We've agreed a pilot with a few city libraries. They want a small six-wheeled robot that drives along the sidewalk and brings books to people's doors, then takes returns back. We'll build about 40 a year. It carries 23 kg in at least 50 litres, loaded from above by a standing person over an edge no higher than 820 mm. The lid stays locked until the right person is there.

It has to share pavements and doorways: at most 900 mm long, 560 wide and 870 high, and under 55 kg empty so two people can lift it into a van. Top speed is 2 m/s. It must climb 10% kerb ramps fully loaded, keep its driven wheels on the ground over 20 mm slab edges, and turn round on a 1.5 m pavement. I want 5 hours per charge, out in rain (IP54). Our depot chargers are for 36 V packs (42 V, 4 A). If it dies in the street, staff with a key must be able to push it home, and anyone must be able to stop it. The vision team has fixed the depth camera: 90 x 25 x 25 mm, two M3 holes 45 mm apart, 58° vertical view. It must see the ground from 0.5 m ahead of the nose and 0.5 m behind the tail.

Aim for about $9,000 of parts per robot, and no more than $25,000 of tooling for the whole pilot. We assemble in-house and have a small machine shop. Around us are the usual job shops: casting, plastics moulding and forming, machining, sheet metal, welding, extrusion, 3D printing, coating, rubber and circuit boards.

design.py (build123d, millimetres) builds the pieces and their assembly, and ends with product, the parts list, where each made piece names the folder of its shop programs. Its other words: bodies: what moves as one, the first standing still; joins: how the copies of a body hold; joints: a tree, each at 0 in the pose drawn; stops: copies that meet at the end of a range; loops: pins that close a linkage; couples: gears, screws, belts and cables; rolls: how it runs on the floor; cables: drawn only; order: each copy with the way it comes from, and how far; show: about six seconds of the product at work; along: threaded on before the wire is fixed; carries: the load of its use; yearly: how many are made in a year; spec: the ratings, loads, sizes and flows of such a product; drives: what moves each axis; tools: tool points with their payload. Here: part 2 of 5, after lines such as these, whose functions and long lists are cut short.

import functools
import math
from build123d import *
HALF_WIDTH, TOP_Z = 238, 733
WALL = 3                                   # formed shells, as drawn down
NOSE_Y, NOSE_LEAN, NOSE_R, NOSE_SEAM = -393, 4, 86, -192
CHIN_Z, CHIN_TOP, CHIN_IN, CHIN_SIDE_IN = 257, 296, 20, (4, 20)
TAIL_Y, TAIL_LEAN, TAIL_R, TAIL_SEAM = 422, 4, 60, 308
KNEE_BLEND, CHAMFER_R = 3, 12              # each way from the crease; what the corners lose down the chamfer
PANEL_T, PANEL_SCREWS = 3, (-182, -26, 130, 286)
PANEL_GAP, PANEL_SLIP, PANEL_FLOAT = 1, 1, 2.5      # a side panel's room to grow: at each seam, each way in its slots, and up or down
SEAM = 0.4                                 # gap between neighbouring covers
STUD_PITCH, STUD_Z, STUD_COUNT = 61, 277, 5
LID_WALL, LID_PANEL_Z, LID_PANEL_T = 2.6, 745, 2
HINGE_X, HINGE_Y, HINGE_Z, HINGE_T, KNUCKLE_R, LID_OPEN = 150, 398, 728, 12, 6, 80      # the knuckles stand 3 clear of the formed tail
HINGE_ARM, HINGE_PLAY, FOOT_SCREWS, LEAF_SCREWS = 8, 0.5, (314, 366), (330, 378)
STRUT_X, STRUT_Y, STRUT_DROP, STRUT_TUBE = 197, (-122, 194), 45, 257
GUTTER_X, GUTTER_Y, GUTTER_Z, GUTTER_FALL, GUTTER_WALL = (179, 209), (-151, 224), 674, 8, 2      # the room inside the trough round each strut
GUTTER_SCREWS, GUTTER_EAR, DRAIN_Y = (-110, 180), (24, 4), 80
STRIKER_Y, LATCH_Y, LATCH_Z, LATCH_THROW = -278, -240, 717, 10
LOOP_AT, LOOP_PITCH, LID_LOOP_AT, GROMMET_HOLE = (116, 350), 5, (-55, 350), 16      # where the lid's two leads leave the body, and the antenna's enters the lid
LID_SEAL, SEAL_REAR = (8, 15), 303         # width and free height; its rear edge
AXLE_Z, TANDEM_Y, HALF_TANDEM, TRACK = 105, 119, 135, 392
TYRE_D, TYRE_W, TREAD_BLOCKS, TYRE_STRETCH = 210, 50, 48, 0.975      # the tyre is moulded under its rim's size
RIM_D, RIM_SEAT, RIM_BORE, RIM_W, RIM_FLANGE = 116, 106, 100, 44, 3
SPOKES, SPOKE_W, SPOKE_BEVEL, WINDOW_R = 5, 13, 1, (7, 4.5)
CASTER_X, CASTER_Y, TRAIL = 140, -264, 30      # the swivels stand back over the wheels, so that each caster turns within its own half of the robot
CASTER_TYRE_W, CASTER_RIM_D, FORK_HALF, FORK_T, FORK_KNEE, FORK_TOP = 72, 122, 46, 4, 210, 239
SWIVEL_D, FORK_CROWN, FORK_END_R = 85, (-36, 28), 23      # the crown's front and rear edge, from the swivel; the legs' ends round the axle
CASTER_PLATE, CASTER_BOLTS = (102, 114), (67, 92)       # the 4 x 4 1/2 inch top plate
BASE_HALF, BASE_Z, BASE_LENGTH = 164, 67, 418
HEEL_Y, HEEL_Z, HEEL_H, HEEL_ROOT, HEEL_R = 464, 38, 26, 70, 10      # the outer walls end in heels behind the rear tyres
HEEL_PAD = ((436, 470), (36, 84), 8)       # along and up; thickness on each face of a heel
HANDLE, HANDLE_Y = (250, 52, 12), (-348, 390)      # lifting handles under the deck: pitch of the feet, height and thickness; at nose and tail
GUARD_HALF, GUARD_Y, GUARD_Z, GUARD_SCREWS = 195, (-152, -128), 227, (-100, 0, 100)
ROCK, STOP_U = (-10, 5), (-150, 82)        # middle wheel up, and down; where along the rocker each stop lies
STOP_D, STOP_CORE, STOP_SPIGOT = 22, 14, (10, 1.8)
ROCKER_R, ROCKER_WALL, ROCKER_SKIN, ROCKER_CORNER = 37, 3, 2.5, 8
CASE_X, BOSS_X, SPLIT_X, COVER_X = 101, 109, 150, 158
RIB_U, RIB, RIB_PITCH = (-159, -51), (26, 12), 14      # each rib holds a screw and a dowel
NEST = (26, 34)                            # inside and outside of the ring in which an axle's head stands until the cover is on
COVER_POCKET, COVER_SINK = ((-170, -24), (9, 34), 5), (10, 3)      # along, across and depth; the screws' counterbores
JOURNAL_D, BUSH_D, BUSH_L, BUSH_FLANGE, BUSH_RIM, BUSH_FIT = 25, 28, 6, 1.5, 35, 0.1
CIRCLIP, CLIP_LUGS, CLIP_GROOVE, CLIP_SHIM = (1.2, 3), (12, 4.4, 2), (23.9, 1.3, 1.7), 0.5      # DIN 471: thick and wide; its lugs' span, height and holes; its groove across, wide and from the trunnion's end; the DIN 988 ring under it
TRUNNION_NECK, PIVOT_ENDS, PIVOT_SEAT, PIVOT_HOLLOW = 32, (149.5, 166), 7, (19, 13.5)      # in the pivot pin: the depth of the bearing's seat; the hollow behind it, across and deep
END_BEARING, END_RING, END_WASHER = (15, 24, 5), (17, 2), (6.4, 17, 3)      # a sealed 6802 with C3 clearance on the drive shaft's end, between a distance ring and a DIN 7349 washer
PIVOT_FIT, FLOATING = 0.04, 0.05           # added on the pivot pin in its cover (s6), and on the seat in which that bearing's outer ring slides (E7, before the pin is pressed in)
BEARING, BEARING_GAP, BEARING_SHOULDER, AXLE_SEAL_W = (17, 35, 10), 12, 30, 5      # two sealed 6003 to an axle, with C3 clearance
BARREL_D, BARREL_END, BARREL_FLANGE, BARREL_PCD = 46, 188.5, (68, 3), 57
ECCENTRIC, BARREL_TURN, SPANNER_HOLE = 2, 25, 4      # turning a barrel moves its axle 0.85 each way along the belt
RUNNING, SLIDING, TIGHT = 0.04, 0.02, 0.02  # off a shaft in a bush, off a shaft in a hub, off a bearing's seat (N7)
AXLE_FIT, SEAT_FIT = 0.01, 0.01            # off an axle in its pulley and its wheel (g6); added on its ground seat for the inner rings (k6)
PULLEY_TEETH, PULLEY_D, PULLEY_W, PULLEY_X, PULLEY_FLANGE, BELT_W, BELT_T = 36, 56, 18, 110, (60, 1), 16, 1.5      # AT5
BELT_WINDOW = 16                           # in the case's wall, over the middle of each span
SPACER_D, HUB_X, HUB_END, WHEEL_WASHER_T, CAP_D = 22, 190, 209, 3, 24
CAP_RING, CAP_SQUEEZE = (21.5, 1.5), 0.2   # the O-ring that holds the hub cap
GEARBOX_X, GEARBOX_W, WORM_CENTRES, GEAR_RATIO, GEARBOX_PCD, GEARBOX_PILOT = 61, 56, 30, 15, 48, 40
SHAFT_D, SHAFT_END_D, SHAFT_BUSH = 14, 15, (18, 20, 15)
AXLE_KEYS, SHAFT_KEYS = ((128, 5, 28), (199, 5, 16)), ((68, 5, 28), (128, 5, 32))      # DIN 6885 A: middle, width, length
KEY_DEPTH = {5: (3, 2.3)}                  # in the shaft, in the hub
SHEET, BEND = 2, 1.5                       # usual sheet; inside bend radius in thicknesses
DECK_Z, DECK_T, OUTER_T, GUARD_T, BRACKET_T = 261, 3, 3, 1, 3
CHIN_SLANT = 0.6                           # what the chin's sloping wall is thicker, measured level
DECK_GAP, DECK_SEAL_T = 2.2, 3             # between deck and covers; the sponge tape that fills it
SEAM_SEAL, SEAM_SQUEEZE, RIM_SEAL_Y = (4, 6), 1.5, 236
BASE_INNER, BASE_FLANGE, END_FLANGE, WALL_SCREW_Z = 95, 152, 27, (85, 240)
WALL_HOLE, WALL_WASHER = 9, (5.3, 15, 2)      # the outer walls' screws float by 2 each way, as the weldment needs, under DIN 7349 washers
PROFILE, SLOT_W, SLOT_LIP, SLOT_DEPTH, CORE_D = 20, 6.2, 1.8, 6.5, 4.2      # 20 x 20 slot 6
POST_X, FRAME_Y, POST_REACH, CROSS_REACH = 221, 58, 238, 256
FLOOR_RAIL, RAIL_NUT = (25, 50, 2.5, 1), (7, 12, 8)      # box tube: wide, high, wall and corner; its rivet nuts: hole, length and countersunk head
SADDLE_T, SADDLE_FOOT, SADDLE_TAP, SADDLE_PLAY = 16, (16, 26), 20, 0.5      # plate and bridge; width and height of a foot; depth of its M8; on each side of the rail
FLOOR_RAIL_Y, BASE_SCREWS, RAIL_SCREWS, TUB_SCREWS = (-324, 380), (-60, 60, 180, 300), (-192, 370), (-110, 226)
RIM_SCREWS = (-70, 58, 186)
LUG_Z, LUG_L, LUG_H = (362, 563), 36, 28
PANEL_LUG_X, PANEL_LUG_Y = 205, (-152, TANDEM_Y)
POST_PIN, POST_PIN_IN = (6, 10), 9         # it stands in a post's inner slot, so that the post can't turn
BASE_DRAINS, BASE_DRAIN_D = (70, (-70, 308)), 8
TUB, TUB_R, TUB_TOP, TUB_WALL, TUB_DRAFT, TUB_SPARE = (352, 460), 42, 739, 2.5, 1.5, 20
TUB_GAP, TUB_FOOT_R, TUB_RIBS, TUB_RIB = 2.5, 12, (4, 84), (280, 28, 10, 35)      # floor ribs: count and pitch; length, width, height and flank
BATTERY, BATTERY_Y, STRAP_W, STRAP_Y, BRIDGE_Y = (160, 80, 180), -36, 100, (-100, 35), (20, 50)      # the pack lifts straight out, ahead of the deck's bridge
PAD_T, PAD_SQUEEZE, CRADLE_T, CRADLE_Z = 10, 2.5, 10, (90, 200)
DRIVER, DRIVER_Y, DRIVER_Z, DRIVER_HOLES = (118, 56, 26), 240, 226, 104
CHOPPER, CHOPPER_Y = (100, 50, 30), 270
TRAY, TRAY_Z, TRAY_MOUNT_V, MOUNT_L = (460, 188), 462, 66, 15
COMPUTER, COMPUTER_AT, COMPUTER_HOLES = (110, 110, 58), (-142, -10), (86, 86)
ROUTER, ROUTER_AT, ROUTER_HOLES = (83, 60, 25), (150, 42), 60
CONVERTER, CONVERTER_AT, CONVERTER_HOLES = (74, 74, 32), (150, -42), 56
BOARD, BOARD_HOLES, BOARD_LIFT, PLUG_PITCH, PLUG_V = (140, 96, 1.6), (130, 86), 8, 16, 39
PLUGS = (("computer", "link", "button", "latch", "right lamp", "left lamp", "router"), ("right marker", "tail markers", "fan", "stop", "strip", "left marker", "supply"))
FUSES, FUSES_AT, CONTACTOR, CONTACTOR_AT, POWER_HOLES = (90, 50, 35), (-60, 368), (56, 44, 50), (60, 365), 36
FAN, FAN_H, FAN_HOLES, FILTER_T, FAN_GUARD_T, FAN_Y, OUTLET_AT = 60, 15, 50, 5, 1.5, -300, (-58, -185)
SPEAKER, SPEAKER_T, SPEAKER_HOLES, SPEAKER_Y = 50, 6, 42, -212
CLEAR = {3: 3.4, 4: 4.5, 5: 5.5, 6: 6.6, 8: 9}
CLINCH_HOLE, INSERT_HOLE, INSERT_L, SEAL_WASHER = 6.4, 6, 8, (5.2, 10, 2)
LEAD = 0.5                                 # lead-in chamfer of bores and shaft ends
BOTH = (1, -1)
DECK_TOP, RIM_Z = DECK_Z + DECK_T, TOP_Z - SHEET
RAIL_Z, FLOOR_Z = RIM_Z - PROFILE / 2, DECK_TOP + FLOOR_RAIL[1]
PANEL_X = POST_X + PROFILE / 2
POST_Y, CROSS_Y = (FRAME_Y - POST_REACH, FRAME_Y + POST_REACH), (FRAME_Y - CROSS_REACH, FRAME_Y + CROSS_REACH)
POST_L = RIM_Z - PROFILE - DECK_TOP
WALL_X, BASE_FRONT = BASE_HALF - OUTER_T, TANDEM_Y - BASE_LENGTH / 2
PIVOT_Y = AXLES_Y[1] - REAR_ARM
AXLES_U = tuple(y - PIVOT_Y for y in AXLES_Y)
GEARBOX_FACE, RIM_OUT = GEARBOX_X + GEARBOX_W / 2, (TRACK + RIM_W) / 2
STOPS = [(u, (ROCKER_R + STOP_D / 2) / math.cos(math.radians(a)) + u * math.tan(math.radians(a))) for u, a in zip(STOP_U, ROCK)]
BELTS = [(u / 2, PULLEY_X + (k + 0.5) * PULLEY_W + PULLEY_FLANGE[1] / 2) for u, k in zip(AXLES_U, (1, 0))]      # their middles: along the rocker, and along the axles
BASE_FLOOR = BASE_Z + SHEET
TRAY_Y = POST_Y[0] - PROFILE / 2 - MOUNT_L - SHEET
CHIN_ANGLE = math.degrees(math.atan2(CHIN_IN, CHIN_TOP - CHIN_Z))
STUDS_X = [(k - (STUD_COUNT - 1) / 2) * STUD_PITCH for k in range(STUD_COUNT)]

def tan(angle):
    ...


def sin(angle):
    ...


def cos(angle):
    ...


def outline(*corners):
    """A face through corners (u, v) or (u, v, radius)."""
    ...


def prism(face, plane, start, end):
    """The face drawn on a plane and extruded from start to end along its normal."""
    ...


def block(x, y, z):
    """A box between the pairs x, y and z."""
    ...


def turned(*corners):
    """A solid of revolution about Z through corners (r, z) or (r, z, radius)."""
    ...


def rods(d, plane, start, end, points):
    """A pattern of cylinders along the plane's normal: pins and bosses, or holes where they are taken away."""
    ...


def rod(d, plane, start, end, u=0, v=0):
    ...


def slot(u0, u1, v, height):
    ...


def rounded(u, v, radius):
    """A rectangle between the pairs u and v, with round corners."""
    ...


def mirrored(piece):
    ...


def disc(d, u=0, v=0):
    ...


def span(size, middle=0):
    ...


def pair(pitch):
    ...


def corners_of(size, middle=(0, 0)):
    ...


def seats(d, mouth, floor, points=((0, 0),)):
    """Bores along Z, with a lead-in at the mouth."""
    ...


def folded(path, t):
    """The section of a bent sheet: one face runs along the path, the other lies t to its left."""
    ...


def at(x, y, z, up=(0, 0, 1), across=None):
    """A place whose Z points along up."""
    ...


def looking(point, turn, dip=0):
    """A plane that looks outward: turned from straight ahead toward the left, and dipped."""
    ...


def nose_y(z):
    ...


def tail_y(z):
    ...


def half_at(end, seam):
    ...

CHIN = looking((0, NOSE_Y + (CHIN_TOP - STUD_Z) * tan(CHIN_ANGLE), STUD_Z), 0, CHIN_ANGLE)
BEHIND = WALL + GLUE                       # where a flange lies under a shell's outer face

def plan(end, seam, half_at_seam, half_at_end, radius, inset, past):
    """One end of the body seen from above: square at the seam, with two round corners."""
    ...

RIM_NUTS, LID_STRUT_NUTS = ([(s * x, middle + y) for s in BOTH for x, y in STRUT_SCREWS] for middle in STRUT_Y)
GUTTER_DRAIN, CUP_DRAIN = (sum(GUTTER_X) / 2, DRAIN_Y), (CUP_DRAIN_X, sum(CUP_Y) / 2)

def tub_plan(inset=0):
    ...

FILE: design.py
def make_tub_trim():
    """Clips on the tub's edge; its lip covers the gap to the rim plate."""
    ring = lambda outer, inner, top: prism(tub_plan(outer), Plane.XY, TOP_Z, top) - prism(tub_plan(inner), Plane.XY, TOP_Z, top)
    with BuildPart() as trim:
        add(ring(-TUB_GAP - 2, TUB_WALL + 2, TUB_TOP + 2))
        fillet(trim.edges().group_by(Axis.Z)[-1], 2)
        add(ring(0.1, TUB_WALL, TUB_TOP), mode=Mode.SUBTRACT)
    return trim.part


# ---- Seals ----

def seal_plan(inset=0):
    """Round the tub, the struts and the latch; the hinges and the lid's sealed leads lie behind it."""
    x = PANEL_X + PANEL_T - inset
    half = [(x, nose_y(TOP_Z) + 1 + inset, NOSE_R - inset), (x, SEAL_REAR - inset, 60 - inset)]
    return outline(*half, *[(-u, v, r) for u, v, r in half[::-1]])


def make_lid_seal():
    """A hollow bulb under the lid, drawn at its free height: rim plate and covers squeeze it by 20%."""
    with BuildPart() as seal:
        add(prism(seal_plan() - seal_plan(LID_SEAL[0]), Plane.XY, LID_PANEL_Z - LID_SEAL[1], LID_PANEL_Z))
        fillet(seal.edges().group_by(Axis.Z)[0], 3.5)
    return seal.part


def make_seam_seal(thinned=0):
    """Stuck inside the edge of nose or tail; the side panel's edge squeezes it by 25%. In the nose its foot is pared to the chin's slope."""
    inner, outer = span(SEAM_SEAL[0])
    knee = [(outer, CHIN_TOP)] if thinned else []
    return prism(outline((inner, DECK_TOP), (outer - thinned, DECK_TOP), *knee, (outer, RIM_Z), (inner, RIM_Z)), Plane.XZ, *span(SEAM_SEAL[1]))


# ---- Deck, base and frame but for the base's outside ----

def inner_plan(z, inset):
    """The body's outline at the height z, inset under its skin."""
    low, rear = max(CHIN_TOP - z, 0) / (CHIN_TOP - CHIN_Z), tail_y(z)
    front, slant = nose_y(max(z, CHIN_TOP)), CHIN_SLANT * low
    with BuildSketch() as face:
        add(plan(front + CHIN_IN * low, NOSE_SEAM, HALF_WIDTH - CHIN_SIDE_IN[0] * low, half_at(front, NOSE_SEAM) - CHIN_SIDE_IN[1] * low, NOSE_R - CHAMFER_R * low, inset + slant, 0))
        add(plan(rear, TAIL_SEAM, HALF_WIDTH, half_at(rear, TAIL_SEAM), TAIL_R, inset, 0))
        add(rounded(span(2 * (PANEL_X + WALL - inset)), (NOSE_SEAM, TAIL_SEAM), 0))
    return face.sketch


CASTER_HOLES = [p for s in BOTH for p in corners_of(CASTER_BOLTS, (s * CASTER_X, CASTER_Y))]
REAR_CASTER_HOLES, VENTS = [(x, y) for x, y in CASTER_HOLES if y > CASTER_Y], [(0, FAN_Y), OUTLET_AT]
FAN_SCREWS, OUTLET_SCREWS = (corners_of((FAN_HOLES, FAN_HOLES), vent) for vent in VENTS)
SPEAKER_SCREWS = [(s * SPEAKER_HOLES / 2, SPEAKER_Y + s * SPEAKER_HOLES / 2) for s in BOTH]
POWER_SCREWS = [(x + s * POWER_HOLES / 2, y) for x, y in (FUSES_AT, CONTACTOR_AT) for s in BOTH]
POSTS = [(s * POST_X, y) for s in BOTH for y in POST_Y]
BASE_HOLES, RAIL_HOLES = ([(s * CASTER_X, y) for s in BOTH for y in ys] for ys in (BASE_SCREWS, RAIL_SCREWS))
PANEL_LUGS = [(s * PANEL_LUG_X, y) for s in BOTH for y in PANEL_LUG_Y]
GUARD_HOLES = [(x, GUARD_Y[0] + 9) for x in GUARD_SCREWS]
HANDLE_HOLES = [(s * HANDLE[0] / 2, y) for y in HANDLE_Y for s in BOTH]
STRAP_HOLES = [(s * (STRAP_W / 2 - 15), y) for s in BOTH for y in STRAP_Y]
POST_PINS = [(x - math.copysign(POST_PIN_IN, x), y) for x, y in POSTS]
DECK_DRAINS = [(s * GUTTER_DRAIN[0], DRAIN_Y) for s in BOTH] + [CUP_DRAIN]


DECK_KNEE, CHIN_FLANGE = CHIN.origin.Y + (STUD_Z - DECK_Z) * tan(CHIN_ANGLE) + BEHIND / cos(CHIN_ANGLE), (2 * STUDS_X[-1] + 22, 29)


def deck_plan():
    """The deck's flat part, cut back for the chin flange and its two bend reliefs."""
    return inner_plan(DECK_Z, WALL + DECK_GAP) - rounded(span(CHIN_FLANGE[0] + 2 * DECK_T), (NOSE_Y, DECK_KNEE + 7), 0)


def make_deck():
    width, rise = CHIN_FLANGE
    through = lambda d, points: rods(d, Plane.XY, DECK_Z, DECK_TOP, points)
    with BuildPart() as deck:
        add(prism(deck_plan(), Plane.XY, DECK_Z, DECK_TOP))
        add(prism(folded([(DECK_KNEE - rise * tan(CHIN_ANGLE), DECK_Z + rise), (DECK_KNEE, DECK_Z), (DECK_KNEE + 20, DECK_Z)], DECK_T), Plane.YZ, *span(width)))
        add(rods(CLINCH_HOLE, CHIN, -8, 0, [(x, 0) for x in STUDS_X]), mode=Mode.SUBTRACT)
        front, rear = span(BASE_LENGTH - 16, TANDEM_Y)
        add([prism(rounded(span(2 * BASE_INNER - 20), y, 8), Plane.XY, DECK_Z, DECK_TOP) for y in ((front, BRIDGE_Y[0]), (BRIDGE_Y[1], rear))], mode=Mode.SUBTRACT)      # to the battery, and to the drives
        add(through(CLEAR[5], POSTS + BASE_HOLES + RAIL_HOLES) + through(CLEAR[8], CASTER_HOLES) + through(CLINCH_HOLE, GUARD_HOLES + STRAP_HOLES), mode=Mode.SUBTRACT)
        add(through(POST_PIN[0] - TIGHT, POST_PINS) + through(GROMMET_HOLE, DECK_DRAINS) + through(CLEAR[6], HANDLE_HOLES), mode=Mode.SUBTRACT)
        with BuildSketch(Plane.XY.offset(DECK_Z)):
            with Locations(*PANEL_LUGS):
                SlotCenterToCenter(2 * PANEL_SLIP, 6.5, rotation=90)
        extrude(amount=DECK_T, mode=Mode.SUBTRACT)
        add(through(CLEAR[4], FAN_SCREWS + OUTLET_SCREWS + SPEAKER_SCREWS + POWER_SCREWS) + through(FAN - 4, VENTS) + through(SPEAKER - 10, [(0, SPEAKER_Y)]), mode=Mode.SUBTRACT)
    return deck.part


def tape_plan(z):
    """The outside of a sponge tape round a plate at the height z. It steps outward where the tail begins."""
    free = WALL + DECK_GAP - DECK_SEAL_T
    return inner_plan(z, free) + rounded(span(2 * (HALF_WIDTH - free)), (TAIL_SEAM - 1, TAIL_SEAM), 0)


def make_deck_seal():
    """Sponge tape round the deck's edge, drawn at its free thickness: the covers squeeze it by about 30%. Its ends plug the bend reliefs."""
    with BuildPart() as seal:
        with BuildSketch(Plane.XY.offset(DECK_Z)):
            add(tape_plan(DECK_Z))
            add([deck_plan(), rounded(span(CHIN_FLANGE[0]), (NOSE_Y, DECK_KNEE + 7), 0)], mode=Mode.SUBTRACT)
        extrude(amount=DECK_T)
    return seal.part


GEARBOX_SCREWS = [(GEARBOX_PCD / 2 * cos(a), GEARBOX_PCD / 2 * sin(a)) for a in range(45, 360, 90)]
STOP_HOLES = [(PIVOT_Y + u, AXLE_Z + v) for u, v in STOPS]
DRIVER_SCREWS = [(DRIVER_Y + s * DRIVER_HOLES / 2, DRIVER_Z) for s in BOTH]
WALL_SCREWS = [(y, z) for y in span(BASE_LENGTH - 34, TANDEM_Y) for z in WALL_SCREW_Z]
BASE_VALVES, CHOPPER_SCREWS = [(s * BASE_DRAINS[0], y) for s in BOTH for y in BASE_DRAINS[1]], [(s * POWER_HOLES / 2, CHOPPER_Y) for s in BOTH]
PIVOT = Plane((0, PIVOT_Y, AXLE_Z), (0, 1, 0), (1, 0, 0))


def make_left_base_half():
    """A wall with its flange and half of the floor; the halves are butt welded."""
    wall = span(10, BASE_INNER)
    with BuildPart() as half:
        add(prism(folded([(BASE_FLANGE, DECK_Z), (BASE_INNER, DECK_Z), (BASE_INNER, BASE_FLOOR), (0, BASE_FLOOR)], SHEET), Plane.XZ, *span(BASE_LENGTH - 2 * SHEET, -TANDEM_Y)))
        add([rod(TRUNNION_NECK + 0.2, PIVOT, *wall), *rods(CLEAR[5], PIVOT, *wall, GEARBOX_SCREWS), *rods(STOP_SPIGOT[0], PIVOT, *wall, STOPS)], mode=Mode.SUBTRACT)
        add(rods(CLEAR[5], Plane.YZ, *wall, DRIVER_SCREWS), mode=Mode.SUBTRACT)
        add(rods(BASE_DRAIN_D, Plane.XY, BASE_Z, BASE_FLOOR, BASE_VALVES[:2]) + rods(CLEAR[4], Plane.XY, BASE_Z, BASE_FLOOR, CHOPPER_SCREWS[:1]), mode=Mode.SUBTRACT)
        add(rods(CLEAR[5], Plane.XY, DECK_Z - SHEET, DECK_Z, BASE_HOLES), mode=Mode.SUBTRACT)
    return half.part


def make_right_base_half():
    return mirrored(make_left_base_half())


def make_end_plate():
    with BuildPart() as plate:
        add(prism(folded([(-WALL_X, END_FLANGE), (-WALL_X, 0), (WALL_X, 0), (WALL_X, END_FLANGE)], SHEET), Plane.XY, BASE_Z, DECK_Z))
        add(rods(CLINCH_HOLE, Plane.YZ, -WALL_X, WALL_X, [(WALL_SCREWS[0][0] - BASE_FRONT, z) for z in WALL_SCREW_Z]), mode=Mode.SUBTRACT)
    return plate.part


WALL_HOLES = [(y - PIVOT_Y, z - AXLE_Z) for y, z in WALL_SCREWS]


def make_outer_wall():
    """Its origin lies on the rocker's pivot. The stop spacers' spigots alone set it true to the inner wall, and the barrels swing in two notches.
    Its heel clears a ramp's foot, and catches the robot at 9 degrees if it rears or is pushed back by its open lid."""
    (front, rear), low, top, width = span(BASE_LENGTH, TANDEM_Y - PIVOT_Y), BASE_Z - AXLE_Z, DECK_Z - AXLE_Z - 1, BARREL_FLANGE[0] + 8
    heel = [(HEEL_Y - PIVOT_Y, z - AXLE_Z, HEEL_R) for z in (HEEL_Z, HEEL_Z + HEEL_H)]
    with BuildPart() as wall:
        with BuildSketch():
            add(outline((front, low, 3), (rear, low, 3 * HEEL_R), *heel, (rear, low + HEEL_ROOT, 3 * HEEL_R), (rear, top, 3), (front, top, 3)))
            for u, swing in zip(AXLES_U, ROCK):
                add(rounded(span(width, u * cos(swing / 2)), (low - width, u * sin(swing) + ECCENTRIC + width / 2), width / 2 - 1), mode=Mode.SUBTRACT)
            for d, points in ((BUSH_D, [(0, 0)]), (STOP_SPIGOT[0], STOPS), (WALL_HOLE, WALL_HOLES)):
                with Locations(*points):
                    Circle(d / 2, mode=Mode.SUBTRACT)
        extrude(amount=OUTER_T)
    return wall.part


def make_heel_pad():
    """Drawn where the outer wall is. It is pushed onto the heel from behind and bonded."""
    (front, rear), (low, top), t = HEEL_PAD
    u0, u1, v0, v1 = front - PIVOT_Y, rear - PIVOT_Y, low - AXLE_Z, top - AXLE_Z
    with BuildPart() as pad:
        add(prism(outline((u0, v0), (u1, v0, HEEL_R), (u1, v1, HEEL_R), (u0, v1)), Plane.XY, -t, OUTER_T + t))
        for k in (0, -1):
            chamfer(pad.edges().group_by(Axis.Z)[k], 3)
        add(make_outer_wall(), mode=Mode.SUBTRACT)
    return pad.part


def make_lift_handle():
    """Its feet lie at z = 0, under the deck, so that a lift presses them against it."""
    pitch, height, t = HANDLE
    outer, inner = (pitch + t) / 2, (pitch - t) / 2
    with BuildPart() as handle:
        add(prism(outline((outer, 0), (outer, -height, 18), (-outer, -height, 18), (-outer, 0), (-inner, 0), (-inner, t - height, 6), (inner, t - height, 6), (inner, 0)), Plane.XZ, *span(t)))
        chamfer([edge for k in (0, -1) for edge in handle.edges().group_by(Axis.Y)[k] if edge.bounding_box().min.Z < -1], 3)
        add([hole.moved(Pos(u, v)) for hole in end_thread(0, -1) for u, v in pair(pitch)], mode=Mode.SUBTRACT)
    return handle.part


def make_splash_guard():
    with BuildPart() as guard:
        add(prism(folded([(BASE_FRONT - 0.5, GUARD_Z), (GUARD_Y[1], DECK_Z), (GUARD_Y[0], DECK_Z)], GUARD_T), Plane.YZ, -GUARD_HALF, GUARD_HALF))
        add(rods(CLEAR[5], Plane.XY, DECK_Z - GUARD_T, DECK_Z, GUARD_HOLES), mode=Mode.SUBTRACT)
    return guard.part


def profile_corners():
    h, lip, floor = PROFILE / 2, PROFILE / 2 - SLOT_LIP, PROFILE / 2 - SLOT_DEPTH
    half = [(h, h - 0.5), (h, SLOT_W / 2), (lip, SLOT_W / 2), (lip, 5.5), (floor + 2.9, 5.5), (floor, 2.6)]
    side = [(x, -y) for x, y in half] + half[::-1]
    return [(x * c - y * s, x * s + y * c) for c, s in ((1, 0), (0, 1), (-1, 0), (0, -1)) for x, y in side]


def profile(length, tapped=0):
    """A length of slot profile along Z, about its middle; both ends may be tapped M5."""
    with BuildPart() as bar:
        add(prism(outline(*profile_corners()), Plane.XY, *span(length)))
        add(rod(CORE_D, Plane.XY, *span(length)), mode=Mode.SUBTRACT)
        if tapped:
            add([rod(5, Plane.XY, s * length / 2, s * (length / 2 - tapped)) for s in BOTH], mode=Mode.SUBTRACT)
    return bar.part


PROFILE_TAP, POST_MIDDLE = 18, DECK_TOP + POST_L / 2
CROSS_L, SIDE_RAIL_L = 2 * POST_X - PROFILE, 2 * CROSS_REACH + PROFILE


def make_post():
    with BuildPart() as post:
        add(profile(POST_L, PROFILE_TAP))
        add(rods(CLEAR[5], Plane.XZ, *span(PROFILE), [(0, z - POST_MIDDLE) for z in LUG_Z]), mode=Mode.SUBTRACT)
    return post.part


def make_side_rail():
    with BuildPart() as rail:
        add(profile(SIDE_RAIL_L))
        add(rods(CLEAR[5], Plane.XZ, *span(PROFILE), [(0, s * POST_REACH) for s in BOTH]), mode=Mode.SUBTRACT)
        ends = [(0, s * CROSS_REACH) for s in BOTH]
        add(rods(CLEAR[5], Plane.YZ, *span(PROFILE), ends), mode=Mode.SUBTRACT)
        add(rods(9, Plane.YZ, PROFILE / 2 - SLOT_DEPTH, PROFILE / 2, ends), mode=Mode.SUBTRACT)
    return rail.part


def make_cross_rail():
    return profile(CROSS_L, PROFILE_TAP)


RAIL_NUTS = [(y, DECK_TOP, 1) for y in BASE_SCREWS + RAIL_SCREWS] + [(y, FLOOR_Z, -1) for y in TUB_SCREWS]      # y and z, and the way into the rail


def make_rail_nut():
    """Its head lies flush, at z = 0. The bulge that setting gives it is left out"""
    d, length, head = RAIL_NUT
    return spun([(d / 2, -length), (d / 2, (d - head) / 2), (head / 2, 0)], 5)


def make_floor_rail():
    """It carries a caster out ahead of the base. A kerb struck by one caster at top speed bends it with about 750 N m; at its holes it bears 900."""
    (width, _, wall, corner), (d, _, head) = FLOOR_RAIL, RAIL_NUT
    seat = turned((0, 0), (head / 2, 0), (d / 2, (d - head) / 2), (d / 2, -wall), (0, -wall))
    with BuildPart() as rail:
        add(prism(rounded(span(width), (DECK_TOP, FLOOR_Z), corner), Plane.XZ, -FLOOR_RAIL_Y[1], -FLOOR_RAIL_Y[0]))
        add(block(span(width - 2 * wall), FLOOR_RAIL_Y, (DECK_TOP + wall, FLOOR_Z - wall)), mode=Mode.SUBTRACT)
        add([seat.moved(at(0, y, z, (0, 0, -inward))) for y, z, inward in RAIL_NUTS], mode=Mode.SUBTRACT)
    return rail.part


def make_caster_saddle():
    """It stands astride a floor rail, and hangs the caster's two front screws from it: a kerb pulls them down with up to 8 kN."""
    (inner, outer), knee = span(SADDLE_FOOT[0], CASTER_BOLTS[0] / 2), SADDLE_FOOT[1]
    cheek, height = FLOOR_RAIL[0] / 2 + SADDLE_PLAY, FLOOR_RAIL[1]
    half = [(cheek, height), (cheek, height - 8, 5), (inner, knee, 8), (inner, 0), (outer, 0), (outer, knee + 6, 12), (cheek + 7, height + SADDLE_T, 12)]
    tapped = turned((0, 0), (4, 0), (4, SADDLE_TAP), (3.4, SADDLE_TAP), (3.4, SADDLE_TAP + 3), (0, SADDLE_TAP + 5))      # M8
    with BuildPart() as saddle:
        add(prism(outline(*half, *[(-c[0], *c[1:]) for c in half[::-1]]), Plane.XZ, *span(SADDLE_T)))
        add([tapped.moved(Pos(u, v)) for u, v in pair(CASTER_BOLTS[0])], mode=Mode.SUBTRACT)
    return saddle.part


SIDE_RIM_HOLES = [(s * POST_X, y) for s in BOTH for y in RIM_SCREWS]
CROSS_RIM_HOLES = [(x, CROSS_Y[0]) for x in (-100, 0, 100)] + [(0, CROSS_Y[1])]
FOOT_HOLES = [(s * HINGE_X, y) for y in FOOT_SCREWS for s in BOTH]
LATCH_SCREWS = corners_of((30, 36), (0, LATCH_Y))


def make_rim_seal():
    """The same tape round the rim plate's rear, which the lid's seal leaves bare; it is pared over the rails and the tail's seals."""
    with BuildPart() as seal:
        add(prism(tape_plan(TOP_Z) - inner_plan(TOP_Z, WALL + DECK_GAP), Plane.XY, TOP_Z - DECK_T, TOP_Z))
        add([block(span(2 * HALF_WIDTH), (NOSE_Y, y), (DECK_Z, z)) for y, z in ((RIM_SEAL_Y, TOP_Z), (TAIL_SEAM + SEAM_SEAL[1], RIM_Z))], mode=Mode.SUBTRACT)
    return seal.part


def make_rim_plate():
    through = lambda d, points: rods(d, Plane.XY, RIM_Z, TOP_Z, points)
    with BuildPart() as rim:
        add(prism(inner_plan(TOP_Z, WALL + SEAM), Plane.XY, RIM_Z, TOP_Z))
        add([make_rim_seal(), prism(tub_plan(-TUB_GAP), Plane.XY, RIM_Z, TOP_Z)], mode=Mode.SUBTRACT)
        add(prism(rounded(span(2 * GUTTER_X[1]), (STRUT_Y[0] + 58, GUTTER_Y[1]), 3), Plane.XY, RIM_Z, TOP_Z), mode=Mode.SUBTRACT)      # the struts' ways, over their gutters
        add(prism(rounded(span(48), span(10, STRIKER_Y + 1.5), 2), Plane.XY, RIM_Z, TOP_Z), mode=Mode.SUBTRACT)
        add(through(CLEAR[5], POSTS + SIDE_RIM_HOLES + CROSS_RIM_HOLES + FOOT_HOLES[:2]) + through(CLINCH_HOLE, FOOT_HOLES[2:] + RIM_NUTS), mode=Mode.SUBTRACT)
        add(through(CLEAR[4], LATCH_SCREWS) + through(GROMMET_HOLE, [LOOP_AT]), mode=Mode.SUBTRACT)
    return rim.part


def make_battery_strap():
    """It lies on the deck, across the pack's opening."""
    with BuildPart() as strap:
        with BuildSketch():
            add(rounded(span(STRAP_W), (STRAP_Y[0] - 10, STRAP_Y[1] + 10), 8))
            with Locations(*STRAP_HOLES):
                Circle(CLEAR[5] / 2, mode=Mode.SUBTRACT)
        extrude(amount=DECK_T)
    return strap.part


def make_battery_pad():
    with BuildPart() as pad:
        with BuildSketch():
            RectangleRounded(STRAP_W, BATTERY[1] - 10, 5)
        extrude(amount=-PAD_T)
    return pad.part


def make_battery_cradle():
    """A ring from wall to wall, clear of the floor."""
    with BuildPart() as cradle:
        with BuildSketch():
            RectangleRounded(2 * BASE_INNER, 2 * (BATTERY_Y - BASE_FRONT - SHEET), 8)
            RectangleRounded(*BATTERY[:2], 6, mode=Mode.SUBTRACT)
        extrude(amount=CRADLE_T)
    return cradle.part


TRAY_FACE = looking((0, TRAY_Y, TRAY_Z), 0)
TRAY_MOUNTS = corners_of((2 * POST_X, 2 * TRAY_MOUNT_V))
TRAY_SCREWS = corners_of(COMPUTER_HOLES, COMPUTER_AT) + [(u + s * pitch / 2, v) for (u, v), pitch in ((ROUTER_AT, ROUTER_HOLES), (CONVERTER_AT, CONVERTER_HOLES)) for s in BOTH]


def make_tray():
    """The units stand on its face at z = 0."""
    half = TRAY[1] / 2
    through = lambda d, points: rods(d, Plane.XY, -SHEET, 0, points)
    with BuildPart() as tray:
        add(prism(folded([(-half, 14), (-half, -SHEET), (half, -SHEET), (half, 14)], SHEET), Plane.YZ, *span(TRAY[0] - 60)))
        add(prism(rounded(span(TRAY[0]), span(TRAY[1] - 20), 5), Plane.XY, -SHEET, 0))
        add(through(CLEAR[5], TRAY_MOUNTS) + through(CLEAR[4], TRAY_SCREWS) + through(4.2, corners_of(BOARD_HOLES)), mode=Mode.SUBTRACT)
    return tray.part


def plug_at(name):
    """Where that plug stands on the body board."""
    row = 0 if name in PLUGS[0] else 1
    return (PLUGS[row].index(name) - 3) * PLUG_PITCH, PLUG_V * BOTH[row]


def make_body_board():
    with BuildPart() as board:
        with BuildSketch():
            Rectangle(*BOARD[:2])
            with GridLocations(*BOARD_HOLES, 2, 2):
                Circle(3.2 / 2, mode=Mode.SUBTRACT)
        extrude(amount=BOARD[2])
    return board.part


# ---- Tandem drive: Z runs outward along the axles, X along the rocker but for the wheels ----

ROCKER_U = (AXLES_U[0] - ROCKER_R, AXLES_U[1] + ROCKER_R)


def belt_room(inset=0):
    return slot(ROCKER_U[0] + inset, ROCKER_U[1] - inset, 0, 2 * (ROCKER_R - inset))

def rocker_outline(grow=0):
    """Round in front; its square rear corners take two of the cover's screws."""
    with BuildSketch() as face:
        add([belt_room(-grow), rounded((0, ROCKER_U[1] + grow), span(2 * (ROCKER_R + grow)), ROCKER_CORNER + grow)])
    return face.sketch


def ribs(grow=0):
    return [slot(*span(RIB[0] + 2 * grow, u), 0, RIB[1] + 2 * grow) for u in RIB_U]


def bush_boss(grow=0):
    return disc(BUSH_D + 10 + 2 * grow)


def nests(grow=0):
    return [disc(NEST[1] + 2 * grow, u) for u in AXLES_U]


def cover_pockets(inset=0):
    (start, end), (near, far), _ = COVER_POCKET
    return [rounded((start + inset, end - inset), (s * (near + inset), s * (far - inset)), max(6 - inset, 0)) for s in BOTH]


RIB_HOLES, DOWELS = ([(u + way * s * RIB_PITCH / 2, 0) for u, s in zip(RIB_U, BOTH)] for way in (-1, 1))
COVER_HOLES = RIB_HOLES + [(ROCKER_U[1] - ROCKER_CORNER, s * (ROCKER_R - ROCKER_CORNER)) for s in BOTH]
COVER_TAP, DOWEL_DEPTH = 14, 8
BARREL_SEATS = [(u, ECCENTRIC) for u in AXLES_U]
BARREL_SCREWS, SPANNER_HOLES = [(BARREL_PCD / 2 * cos(a), BARREL_PCD / 2 * sin(a)) for a in range(45, 360, 90)], pair(BARREL_PCD)
BARREL_TAPS = [(u + du, v + dv) for u, v in BARREL_SEATS for du, dv in BARREL_SCREWS]
INNER_SEAT = SPLIT_X + BEARING[2]          # the shoulders in a barrel
OUTER_SEAT = INNER_SEAT + BEARING_GAP
AXLE_SEAT = (SPLIT_X, OUTER_SEAT + BEARING[2])
BUSH_END = CASE_X - BUSH_FLANGE + BUSH_L   # its boss ends there too, under the circlip
GROOVE_X = (BOSS_X - CLIP_GROOVE[2] - CLIP_GROOVE[1], BOSS_X - CLIP_GROOVE[2])
CIRCLIP_X = GROOVE_X[1] - CIRCLIP[0]


def make_rocker_case():
    """Its windows show both spans of each belt, so that it can be plucked; rubber plugs shut them."""
    floor = CASE_X + ROCKER_SKIN
    with BuildPart() as case:
        add(prism(rocker_outline(), Plane.XY, CASE_X, SPLIT_X))
        add(prism(belt_room(ROCKER_WALL), Plane.XY, floor, SPLIT_X), mode=Mode.SUBTRACT)
        add([prism(rib, Plane.XY, floor, SPLIT_X) for rib in ribs()] + [prism(nest, Plane.XY, floor, BOSS_X) for nest in nests()] + [prism(bush_boss(), Plane.XY, floor, BUSH_END)])
        add(rods(NEST[0], Plane.XY, floor, BOSS_X, [(u, 0) for u in AXLES_U]) + rods(BELT_WINDOW, Plane.XZ, *span(2 * ROCKER_R), BELTS), mode=Mode.SUBTRACT)
        add(seats(BUSH_D, CASE_X, BUSH_END), mode=Mode.SUBTRACT)
        add(rods(5, Plane.XY, SPLIT_X - COVER_TAP, SPLIT_X, COVER_HOLES) + seats(5, SPLIT_X, SPLIT_X - DOWEL_DEPTH, DOWELS), mode=Mode.SUBTRACT)
        add(rods(4.2, Plane.XY, SPLIT_X - COVER_TAP - 4, SPLIT_X, COVER_HOLES) + rods(4.8, Plane.XY, SPLIT_X - DOWEL_DEPTH - 2, SPLIT_X, DOWELS), mode=Mode.SUBTRACT)
    return case.part


def make_rocker_cover():
    with BuildPart() as cover:
        add(prism(rocker_outline(), Plane.XY, SPLIT_X, COVER_X))
        add([prism(pocket, Plane.XY, SPLIT_X, SPLIT_X + COVER_POCKET[2]) for pocket in cover_pockets()], mode=Mode.SUBTRACT)
        add(seats(BARREL_D, COVER_X, SPLIT_X, BARREL_SEATS) + seats(BUSH_D, COVER_X, SPLIT_X) + seats(5, SPLIT_X, COVER_X, DOWELS), mode=Mode.SUBTRACT)
        add(rods(CLEAR[5], Plane.XY, SPLIT_X, COVER_X, COVER_HOLES) + rods(5, Plane.XY, SPLIT_X, COVER_X, BARREL_TAPS), mode=Mode.SUBTRACT)
        add(rods(COVER_SINK[0], Plane.XY, COVER_X - COVER_SINK[1], COVER_X, COVER_HOLES), mode=Mode.SUBTRACT)
    return cover.part


def shaft(*steps, lead=LEAD):
    """The outline of a turned piece from steps (d, start, end), with a lead-in at both ends."""
    corners = [(d / 2, z) for d, start, end in steps for z in (start, end)]
    (r0, z0), (r1, z1) = corners[0], corners[-1]
    return [(r0 - lead, z0), (r0, z0 + lead), *corners[1:-1], (r1, z1 - lead), (r1 - lead, z1)]


def spun(corners, bore=0):
    return turned((bore / 2, corners[0][1]), *corners, (bore / 2, corners[-1][1]))


BUSH_PLAY, END_TAP, END_DRILL = 0.3, 14, 18
DRILL_POINT = 1.5                          # of a 5 mm drill
THRUST = (CASE_X - BUSH_FLANGE - BUSH_PLAY, WALL_X - BUSH_FLANGE - BUSH_PLAY)      # the shoulders that face the flanges of a rocker's bushes
TRUNNION = shaft((GEARBOX_PILOT - RUNNING, GEARBOX_FACE - 2, GEARBOX_FACE), (GEARBOX_PCD + 12, GEARBOX_FACE, BASE_INNER), (TRUNNION_NECK, BASE_INNER, THRUST[0]), (JOURNAL_D - BUSH_FIT, THRUST[0], BOSS_X))
PIVOT_PIN = shaft((BUSH_D + PIVOT_FIT, PIVOT_ENDS[0], COVER_X), (TRUNNION_NECK, COVER_X, THRUST[1]), (JOURNAL_D - BUSH_FIT, THRUST[1], PIVOT_ENDS[1]))
HUB_HALF = GEARBOX_W / 2 - 2.5
PULLEY_END = PULLEY_X + 2 * PULLEY_W
END_RING_X = PULLEY_END + SHEET
END_SEAT = (END_RING_X + END_RING[1], END_RING_X + END_RING[1] + END_BEARING[2])
DRIVE_SHAFT = shaft((SHAFT_D - SLIDING, GEARBOX_X - HUB_HALF + 0.5, GEARBOX_X + HUB_HALF), (SHAFT_BUSH[0] - RUNNING, GEARBOX_X + HUB_HALF, PULLEY_X),
                    (SHAFT_END_D - SLIDING, PULLEY_X, END_SEAT[0]), (END_BEARING[0] + SEAT_FIT, END_SEAT[0], END_SEAT[1] - 0.5))
AXLE = shaft((SPACER_D, PULLEY_X - 4, PULLEY_X), (BEARING[0] - AXLE_FIT, PULLEY_X, AXLE_SEAT[0]), (BEARING[0] + SEAT_FIT, *AXLE_SEAT), (BEARING[0] - AXLE_FIT, AXLE_SEAT[1], HUB_END - 0.5))
BARREL = shaft((BARREL_D - RUNNING, SPLIT_X, COVER_X), (BARREL_FLANGE[0], COVER_X, COVER_X + BARREL_FLANGE[1]), (BARREL_D, COVER_X + BARREL_FLANGE[1], BARREL_END))
SPACER = shaft((SPACER_D, AXLE_SEAT[1], HUB_X))
STOP_X = (BASE_INNER + SHEET, WALL_X)
STOP_SPACER = shaft((STOP_SPIGOT[0] - RUNNING, STOP_X[0] - STOP_SPIGOT[1], STOP_X[0]), (STOP_CORE, *STOP_X), (STOP_SPIGOT[0] - RUNNING, STOP_X[1], STOP_X[1] + STOP_SPIGOT[1]), lead=0.3)
CAP, CAP_HOLLOW, CAP_WALL = shaft((CAP_D - 0.15, HUB_END + WHEEL_WASHER_T, RIM_OUT), lead=0.3), 14, 2
CAP_GROOVE, CAP_GROOVE_D = span(2, HUB_END + WHEEL_WASHER_T + 2.5), CAP_D - 2 * CAP_RING[1] * (1 - CAP_SQUEEZE)
RIM_IN = RIM_OUT - RIM_W
RIM = shaft((RIM_D, RIM_IN, RIM_IN + RIM_FLANGE), (RIM_SEAT, RIM_IN + RIM_FLANGE, RIM_OUT - RIM_FLANGE), (RIM_D, RIM_OUT - RIM_FLANGE, RIM_OUT), lead=1)


def end_thread(end, way):
    """An M6 hole that goes into a shaft's end."""
    return [turned(*[(r, end + way * depth) for r, depth in ((0, 0), (3, 0), (3, END_TAP), (2.5, END_TAP), (2.5, END_DRILL), (0, END_DRILL + DRILL_POINT))])]


def key_outline(middle, width, length):
    return slot(*span(length, middle), 0, width)


KEY_PLANE = Plane((0, 0, 0), (0, 0, 1), (0, 1, 0))


def key_seat(d, middle, width, length):
    return prism(key_outline(middle, width, length), KEY_PLANE, d / 2 - KEY_DEPTH[width][0], d)


def keyed_bore(d, width, start, end):
    return rod(d, Plane.XY, start, end) + block(span(width), (0, d / 2 + KEY_DEPTH[width][1]), (start, end))


def make_trunnion():
    """The rocker swings on it between its shoulder and a circlip, and the bush in its nose takes the belts' pull off the gearbox."""
    with BuildPart() as trunnion:
        add(spun(TRUNNION, SHAFT_BUSH[0] + 1))
        add(seats(SHAFT_BUSH[1], BOSS_X, BOSS_X - SHAFT_BUSH[2]) + rods(CLEAR[5], Plane.XY, GEARBOX_FACE, BASE_INNER, GEARBOX_SCREWS), mode=Mode.SUBTRACT)
        add(ring(CLIP_GROOVE[0], JOURNAL_D, *GROOVE_X), mode=Mode.SUBTRACT)
    return trunnion.part


def make_pivot_pin():
    """It is pressed into the rocker's cover, turns in the outer wall's bush, and holds the drive shaft's end bearing, so that the belts' pull stays within the rocker."""
    nose = PIVOT_ENDS[0]
    with BuildPart() as pin:
        add(spun(PIVOT_PIN))
        add(seats(END_BEARING[1] + FLOATING, nose, nose + PIVOT_SEAT), mode=Mode.SUBTRACT)
        add(rod(PIVOT_HOLLOW[0], Plane.XY, nose, nose + PIVOT_HOLLOW[1]), mode=Mode.SUBTRACT)      # clears the pulleys' screw and its washer
    return pin.part


def make_drive_shaft():
    """Its pulleys lie between the trunnion's bush and the end bearing. One screw clamps them, their washer, the distance ring and the inner ring against its shoulder."""
    with BuildPart() as part:
        add(spun(DRIVE_SHAFT))
        add(end_thread(DRIVE_SHAFT[0][1], 1) + end_thread(DRIVE_SHAFT[-1][1], -1), mode=Mode.SUBTRACT)
        add([key_seat(d, *key) for d, key in zip((SHAFT_D, SHAFT_END_D), SHAFT_KEYS)], mode=Mode.SUBTRACT)
    return part.part


def make_axle():
    """Its bearings sit tight on the seat in its middle; the wheel's screw clamps pulley, inner rings, distance rings and wheel against its head."""
    with BuildPart() as axle:
        add(spun(AXLE))
        add(end_thread(AXLE[-1][1], -1) + [key_seat(BEARING[0], *key) for key in AXLE_KEYS], mode=Mode.SUBTRACT)
    return axle.part


def barrel_slot(inset=0):
    with BuildSketch() as face:
        with BuildLine(mode=Mode.PRIVATE) as arc:
            CenterArc((0, 0), BARREL_PCD / 2, -BARREL_TURN, 2 * BARREL_TURN)
        SlotArc(arc.edge(), CLEAR[5] - 2 * inset)
    return face.sketch


def make_axle_barrel():
    """It holds an axle's bearings and seal off its own centre. A pin spanner turns it until the belt has 380 N a span, and four screws clamp it.
    Plucked through its window, the long belt then sounds at 200 Hz and the short one at 700."""
    bore = [(0, -ECCENTRIC)]
    with BuildPart() as barrel:
        add(spun(BARREL))
        add(rods(BEARING_SHOULDER, Plane.XY, SPLIT_X, BARREL_END, bore), mode=Mode.SUBTRACT)
        add(seats(BEARING[1] - TIGHT, SPLIT_X, INNER_SEAT, bore) + seats(BEARING[1] - TIGHT, BARREL_END, OUTER_SEAT, bore), mode=Mode.SUBTRACT)
        with BuildSketch(Plane.XY.offset(COVER_X)):
            with PolarLocations(0, len(BARREL_SCREWS), 45):
                add(barrel_slot())
            with Locations(*SPANNER_HOLES):
                Circle(SPANNER_HOLE / 2)
        extrude(amount=BARREL_FLANGE[1], mode=Mode.SUBTRACT)
    return barrel.part


def make_wheel_spacer():
    """The seal's lip runs on it."""
    return spun(SPACER, BEARING[0] + 0.1)


def make_stop_spacer():
    with BuildPart() as spacer:
        add(spun(STOP_SPACER))
        add(end_thread(STOP_SPACER[0][1], 1) + end_thread(STOP_SPACER[-1][1], -1), mode=Mode.SUBTRACT)
    return spacer.part


def make_stop_sleeve():
    return spun([(STOP_D / 2, STOP_X[0] + 0.5), (STOP_D / 2, STOP_X[1] - 0.5)], STOP_CORE)


def make_end_washer(d=CAP_D - 2, t=SHEET, bore=CLEAR[6]):
    with BuildPart() as washer:
        with BuildSketch():
            Circle(d / 2)
            Circle(bore / 2, mode=Mode.SUBTRACT)
        extrude(amount=t)
    return washer.part


def make_wheel_washer():
    """It spans the hub's bore, clear of the axle's end."""
    return make_end_washer(t=WHEEL_WASHER_T)


def make_pulley_washer():
    """It clamps both drive pulleys against the shaft's shoulder, and is the outer belt's flange."""
    return make_end_washer(PULLEY_FLANGE[0], bore=SHAFT_END_D + 0.2)


def wheel_window(inset=0):
    """The opening between two spokes, below the hub."""
    apex, half = (SPOKE_W / 2 + inset) / sin(180 / SPOKES), 180 / SPOKES
    with BuildSketch() as window:
        add(outline((0, -apex, max(WINDOW_R[0] - inset, 0)), (80 * sin(half), -apex - 80 * cos(half)), (-80 * sin(half), -apex - 80 * cos(half))))
        Circle(RIM_BORE / 2 - 1 - inset, mode=Mode.INTERSECT)
        if inset < WINDOW_R[1]:
            fillet([v for v in window.vertices() if math.hypot(v.X, v.Y) > 40 and abs(v.X) > 1], WINDOW_R[1] - inset)
    return window.sketch


def make_wheel():
    with BuildPart() as wheel:
        add(spun(RIM))
        add([rod(RIM_BORE, Plane.XY, RIM_IN, HUB_X), *seats(CAP_D, RIM_OUT, HUB_END)], mode=Mode.SUBTRACT)
        add([keyed_bore(BEARING[0], 5, HUB_X, HUB_END), *seats(BEARING[0], HUB_X, HUB_END)], mode=Mode.SUBTRACT)
        with BuildSketch(Plane.XY.offset(HUB_X)):
            with PolarLocations(0, SPOKES):
                add(wheel_window())
        extrude(amount=RIM_OUT - HUB_X, mode=Mode.SUBTRACT)
        chamfer([edge for wire in wheel.faces().sort_by(Axis.Z)[-1].inner_wires() if len(wire.edges()) > 2 for edge in wire.edges()], SPOKE_BEVEL)
    return wheel.part


def make_hub_cap():
    """An O-ring holds it; a suction cup draws it."""
    with BuildPart() as cap:
        add(spun(CAP))
        add(rod(CAP_HOLLOW, Plane.XY, CAP[0][1], RIM_OUT - CAP_WALL), mode=Mode.SUBTRACT)
        add(spun([(CAP_D / 2, z) for z in CAP_GROOVE], CAP_GROOVE_D), mode=Mode.SUBTRACT)
    return cap.part


# ---- Bought units ----

def tyre(seat, side, grooves, width):
    """A tyre about Z: half of its seat as corners, half of its outside as points of a curve, and grooves (r, z)."""
    other = lambda points: [(r, -z) for r, z in points[::-1]]
    with BuildPart() as body:
        with BuildSketch(Plane.XZ):
            with BuildLine():
                Spline(*side, (TYRE_D / 2, 0), *other(side))
                Polyline(side[0], *seat, *other(seat), *other(side[:1]))
            make_face()
            for r, z in grooves:
                with Locations((r + 5, z)):
                    SlotOverall(10, width, mode=Mode.SUBTRACT)
        revolve(axis=Axis.Z)
    return body.part


def make_drive_tyre():
    w, seat = TYRE_W / 2, RIM_W / 2 - RIM_FLANGE
    bead, bed = RIM_D * TYRE_STRETCH / 2, RIM_SEAT * TYRE_STRETCH / 2
    side = [(bead, RIM_W / 2), (68, w - 0.7), (80, w), (92, w - 2.5), (100.5, 14.5)]
    with BuildPart() as part:
        add(tyre([(bead, seat), (bed, seat)], side, [(r, s * z) for r, z in ((102.6, 4.5), (99.8, 12.5)) for s in BOTH], 1.6))
        sipes = [prism(outline((103.2, s * 4.5), (100.4, s * 12.5), (96.5, s * 17.8), (91, s * 24), (108, s * 24), (108, s * 4.5)), Plane.XZ, *span(1.8)) for s in BOTH]
        add([sipe.rotate(Axis.Z, (k + half / 2) * 360 / TREAD_BLOCKS) for half, sipe in enumerate(sipes) for k in range(TREAD_BLOCKS)], mode=Mode.SUBTRACT)
        across = block((103.2, 108), span(1.4), span(9))
        add([across.rotate(Axis.Z, (k + 0.25) * 360 / TREAD_BLOCKS) for k in range(TREAD_BLOCKS)], mode=Mode.SUBTRACT)
    return part.part


def make_caster_plate():
    with BuildPart() as plate:
        add(prism(rounded(span(CASTER_PLATE[0]), span(CASTER_PLATE[1]), 20), Plane.XY, DECK_Z - FORK_T, DECK_Z))
        under = FORK_TOP - FORK_T - 0.1
        add(turned((0, under - 4), (13, under - 4, 2), (13, under), (8, under), (8, FORK_TOP + 8), (SWIVEL_D / 2 - 0.5, FORK_TOP + 8), (SWIVEL_D / 2 - 0.5, DECK_Z - 1), (0, DECK_Z - 1)))
        add(rods(CLEAR[8], Plane.XY, DECK_Z - FORK_T, DECK_Z, corners_of(CASTER_BOLTS)), mode=Mode.SUBTRACT)
    return plate.part


def fork_edge(y, way):
    """A leg's front (way 1) or rear edge (-1): down from the crown to the knee, and on as a tangent to the round end."""
    dy, dz = y - TRAIL, FORK_KNEE - AXLE_Z
    angle = math.degrees(math.atan2(dz, dy) + way * math.acos(FORK_END_R / math.hypot(dy, dz)))
    return [(y, FORK_TOP + 1), (y, FORK_KNEE), (TRAIL + FORK_END_R * cos(angle), AXLE_Z + FORK_END_R * sin(angle))]


def make_caster_fork():
    half = [(FORK_HALF, AXLE_Z - 30), (FORK_HALF, FORK_KNEE), (30, FORK_TOP)]
    front, rear = (fork_edge(y, way) for y, way in zip(FORK_CROWN, BOTH))
    with BuildPart() as fork:
        add(prism(folded(half + [(-x, z) for x, z in half[::-1]], FORK_T), Plane.XZ, -100, 40))
        side = outline(*front, *rear[::-1]) + disc(2 * FORK_END_R, TRAIL, AXLE_Z)
        add(prism(side, Plane.YZ, -50, 50), mode=Mode.INTERSECT)
        add(turned((0, FORK_TOP - 1), (SWIVEL_D / 2, FORK_TOP - 1, 1.5), (SWIVEL_D / 2, FORK_TOP + 7.9, 1), (0, FORK_TOP + 7.9)))
        add([rod(16.1, Plane.XY, FORK_TOP - 10, DECK_Z), rod(12, Plane.YZ, -50, 50, TRAIL, AXLE_Z)], mode=Mode.SUBTRACT)
    return fork.part


def hexagon(flats, start, end):
    with BuildPart() as part:
        with BuildSketch(Plane.XY.offset(start)):
            RegularPolygon(flats / 2, 6, major_radius=False)
        extrude(amount=end - start)
    return part.part


def make_caster_axle():
    """M12 bolt with its nut, two washers and two distance sleeves."""
    with BuildPart() as axle:
        seat = FORK_HALF + 2
        add(rod(12, Plane.XY, -seat - 12, seat))
        add([hexagon(19, seat, seat + 7.5), hexagon(19, -seat - 10, -seat), *[rod(24, Plane.XY, s * FORK_HALF, s * seat) for s in BOTH]])
        add([rod(17, Plane.XY, s * 33.1, s * (FORK_HALF - FORK_T)) for s in BOTH])
    return axle.part


def make_caster_hub():
    r = CASTER_RIM_D / 2
    half = [(16, 33), (19, 33), (19, 3, 4), (46, 3, 8), (50, 22, 3), (53, 25, 1), (56, 25.8, 1), (57, 28.4, 1), (r, 29), (r, 26), (54, 24), (52, 3)]
    with BuildPart() as hub:
        add(turned((9, 23), (16, 23), *half, *[(c[0], -c[1], *c[2:]) for c in half[::-1]], (16, -23), (9, -23)))
        add([hexagon(12, -8, 8).moved(Pos(32 * cos(a), 32 * sin(a))) for a in range(20, 360, 90)])
    return hub.part


def make_caster_tyre():
    w = CASTER_TYRE_W / 2
    side = [(CASTER_RIM_D / 2, 26), (70, w - 3), (83, w), (95, w - 3.2), (102, 23.5), (104.4, 12)]
    return tyre([(54, 24), (52, 3)], side, [(102, 0)] + [(r, s * z) for r, z in ((101.6, 10), (100, 20)) for s in BOTH], 2.6)


def ring(inner, outer, start, end):
    return spun([(outer / 2, start), (outer / 2, end)], inner)


def make_distance_ring(length, inner=BEARING[0], outer=SPACER_D):
    return ring(inner + 0.1, outer, 0, length)


def make_bush():
    return spun([(BUSH_RIM / 2, -BUSH_FLANGE), (BUSH_RIM / 2, 0), (BUSH_D / 2, 0), (BUSH_D / 2, BUSH_L - BUSH_FLANGE - 0.5), (BUSH_D / 2 - 0.4, BUSH_L - BUSH_FLANGE)], JOURNAL_D)


def make_circlip():
    """As it sits in its groove."""
    r, (t, back), (lugs, height, eye) = CLIP_GROOVE[0] / 2, CIRCLIP, CLIP_LUGS
    with BuildPart() as clip:
        with BuildSketch():
            add([disc(2 * r + 1.5 * back, 0, -back / 4), rounded(span(lugs), span(2 * height, r), eye)])
            add([disc(2 * r), rounded(span(eye), span(4 * height, r), 0), *[disc(eye, u, r + eye) for u in span(lugs - 2.5 * eye)]], mode=Mode.SUBTRACT)
        extrude(amount=t)
    return clip.part


def make_axle_seal():
    """Its lip faces the weather, and is drawn 0.2 into the spacer."""
    r, outer, w = SPACER_D / 2, BEARING[1] / 2, AXLE_SEAL_W
    return turned((r + 1, 0), (outer, 0), (outer, w), (outer - 1.5, w), (outer - 1.5, 1.5), (r + 2, 1.5), (r + 2, w - 0.5), (r + 0.6, w - 0.5), (r - 0.2, w - 1.5))


def make_pulley(bore, hub):
    """The toothed part lies from z = 0. The drive's pulley has a flange there; an axle's has a hub instead, and chamfered teeth for the belt to slide on."""
    flange = 0 if hub else PULLEY_FLANGE[1]
    with BuildPart() as pulley:
        add(spun(shaft((PULLEY_D, 0, PULLEY_W), lead=LEAD)))
        with BuildSketch():
            with PolarLocations(PULLEY_D / 2, PULLEY_TEETH):
                Rectangle(2.4, 2.7)
        extrude(amount=PULLEY_W, mode=Mode.SUBTRACT)
        add(rod(28, Plane.XY, PULLEY_W, PULLEY_W + hub) if hub else rod(PULLEY_FLANGE[0], Plane.XY, 0, flange))
        add(keyed_bore(bore, 5, 0, PULLEY_W + hub), mode=Mode.SUBTRACT)
    return pulley.part


def make_cap_ring():
    with BuildPart() as part:
        Torus(sum(CAP_RING) / 2, CAP_RING[1] / 2)
    return part.part


def make_belt(centres):
    loop = lambda d: prism(slot(*span(centres + d), 0, d), Plane.XY, *span(BELT_W))
    with BuildPart() as belt:
        add(loop(PULLEY_D + 2 * BELT_T))
        add(loop(PULLEY_D), mode=Mode.SUBTRACT)
    return belt.part


def make_key(width, length):
    return prism(key_outline(0, width, length), KEY_PLANE, 0, width)


# The gearmotor's origin lies on its output axis, X; the motor lies along Y
WORM = Plane((0, 0, WORM_CENTRES), (1, 0, 0), (0, 1, 0))
MOTOR_Y = (48, 133, 161, 177)              # ends of gearbox, motor, brake and encoder
GEARBOX_TAPS = [(s, u, v) for s in BOTH for u, v in GEARBOX_SCREWS]


def make_gearbox():
    half = GEARBOX_W / 2
    with BuildPart() as box:
        add(prism(rounded((-35, 38), (-33, WORM_CENTRES + 20), 14), Plane.YZ, -half, half))
        add([rod(36, WORM, 30, MOTOR_Y[0] - 6), prism(rounded(span(GEARBOX_W), span(GEARBOX_W), 8), WORM, MOTOR_Y[0] - 6, MOTOR_Y[0])])
        for room in (rod(54, Plane.YZ, -12, 12), rod(24, WORM, -22, 30), rod(10.1, WORM, -30, MOTOR_Y[0]), rod(25.1, Plane.YZ, -half, half)):
            add(room, mode=Mode.SUBTRACT)
        add([rod(GEARBOX_PILOT, Plane.YZ, s * (HUB_HALF - 0.5), s * half) for s in BOTH], mode=Mode.SUBTRACT)
        add([rod(5, Plane.YZ, s * (half - 11), s * half, u, v) for s, u, v in GEARBOX_TAPS], mode=Mode.SUBTRACT)
    return box.part


def make_worm_wheel():
    with BuildPart() as wheel:
        add([rod(25, Plane.XY, -HUB_HALF, HUB_HALF), rod(34, Plane.XY, -11.9, 11.9), rod(45, Plane.XY, -8, 8)])
        add(keyed_bore(SHAFT_D, 5, -HUB_HALF, HUB_HALF), mode=Mode.SUBTRACT)
    return wheel.part


def make_motor_rotor():
    with BuildPart() as rotor:
        add([rod(10, WORM, -29, MOTOR_Y[3] - 6), rod(14, WORM, -21.9, 29.9), rod(29, WORM, MOTOR_Y[0] + 18, MOTOR_Y[1] - 18)])      # shaft, worm, magnets
        add([rod(40, WORM, MOTOR_Y[1] + 3, MOTOR_Y[1] + 6), rod(30, WORM, MOTOR_Y[2] + 6, MOTOR_Y[2] + 7)])                          # brake disc, code disc
    return rotor.part


def make_motor_stator():
    with BuildPart() as stator:
        add([rod(60, WORM, *MOTOR_Y[:2]), block(span(22), (MOTOR_Y[0] + 8, MOTOR_Y[0] + 32), (WORM_CENTRES + 26, WORM_CENTRES + 46))])
        for room in (rod(10.1, WORM, *MOTOR_Y[:2]), rod(30, WORM, MOTOR_Y[0] + 9, MOTOR_Y[1] - 9)):
            add(room, mode=Mode.SUBTRACT)
    return stator.part


BRAKE_LEAD, RELEASE_STOP = (-19, MOTOR_Y[1] + 15, WORM_CENTRES + 30), (0, MOTOR_Y[1] + 1, WORM_CENTRES + 58)


def make_motor_brake():
    """With its lead's socket, its release lever and the stop for the sheath of the cable that pulls this. The lever's travel is left out"""
    with BuildPart() as brake:
        add([rod(54, WORM, *MOTOR_Y[1:3]), block(span(10, BRAKE_LEAD[0]), span(14, BRAKE_LEAD[1]), (WORM_CENTRES + 10, BRAKE_LEAD[2]))])
        add([block(span(12), (y, y + 3), (WORM_CENTRES + 24, RELEASE_STOP[2] + 6)) for y in (RELEASE_STOP[1], MOTOR_Y[2] - 5)])
        add(rod(1.6, Plane.XZ, -MOTOR_Y[2] + 5, -RELEASE_STOP[1], 0, RELEASE_STOP[2]))
        for room in (rod(12, WORM, *MOTOR_Y[1:3]), rod(44, WORM, MOTOR_Y[1] + 2.8, MOTOR_Y[1] + 6.2)):
            add(room, mode=Mode.SUBTRACT)
    return brake.part


def make_motor_encoder():
    with BuildPart() as encoder:
        add([rod(46, WORM, *MOTOR_Y[2:]), block((3, 14), (MOTOR_Y[2] + 1, MOTOR_Y[2] + 10), (WORM_CENTRES + 16, WORM_CENTRES + 34))])
        add(rod(36, WORM, MOTOR_Y[2], MOTOR_Y[3] - 3), mode=Mode.SUBTRACT)
    return encoder.part


def unit(size, holes=(), sockets=(), fins=0, radius=4):
    """A boxed unit that stands on z = 0, with M4 holes from below, sockets (x, y, z) and cooling fins on top."""
    with BuildPart() as box:
        add(prism(rounded(span(size[0]), span(size[1]), radius), Plane.XY, 0, size[2]))
        if fins:
            pitch = size[0] / (fins + 1)
            add([block(span(pitch * 0.6, (k - (fins - 1) / 2) * pitch), span(size[1]), (size[2] * 0.7, size[2])) for k in range(fins)], mode=Mode.SUBTRACT)
        for point in sockets:
            add(block(*(span(2 * SOCKET, c) for c in point)))
        if holes:
            add(rods(4, Plane.XY, 0, UNIT_TAP, holes), mode=Mode.SUBTRACT)
    return box.part


SOCKET, UNIT_TAP = 5, 8                    # how far a socket stands out; depth of the M4 holes
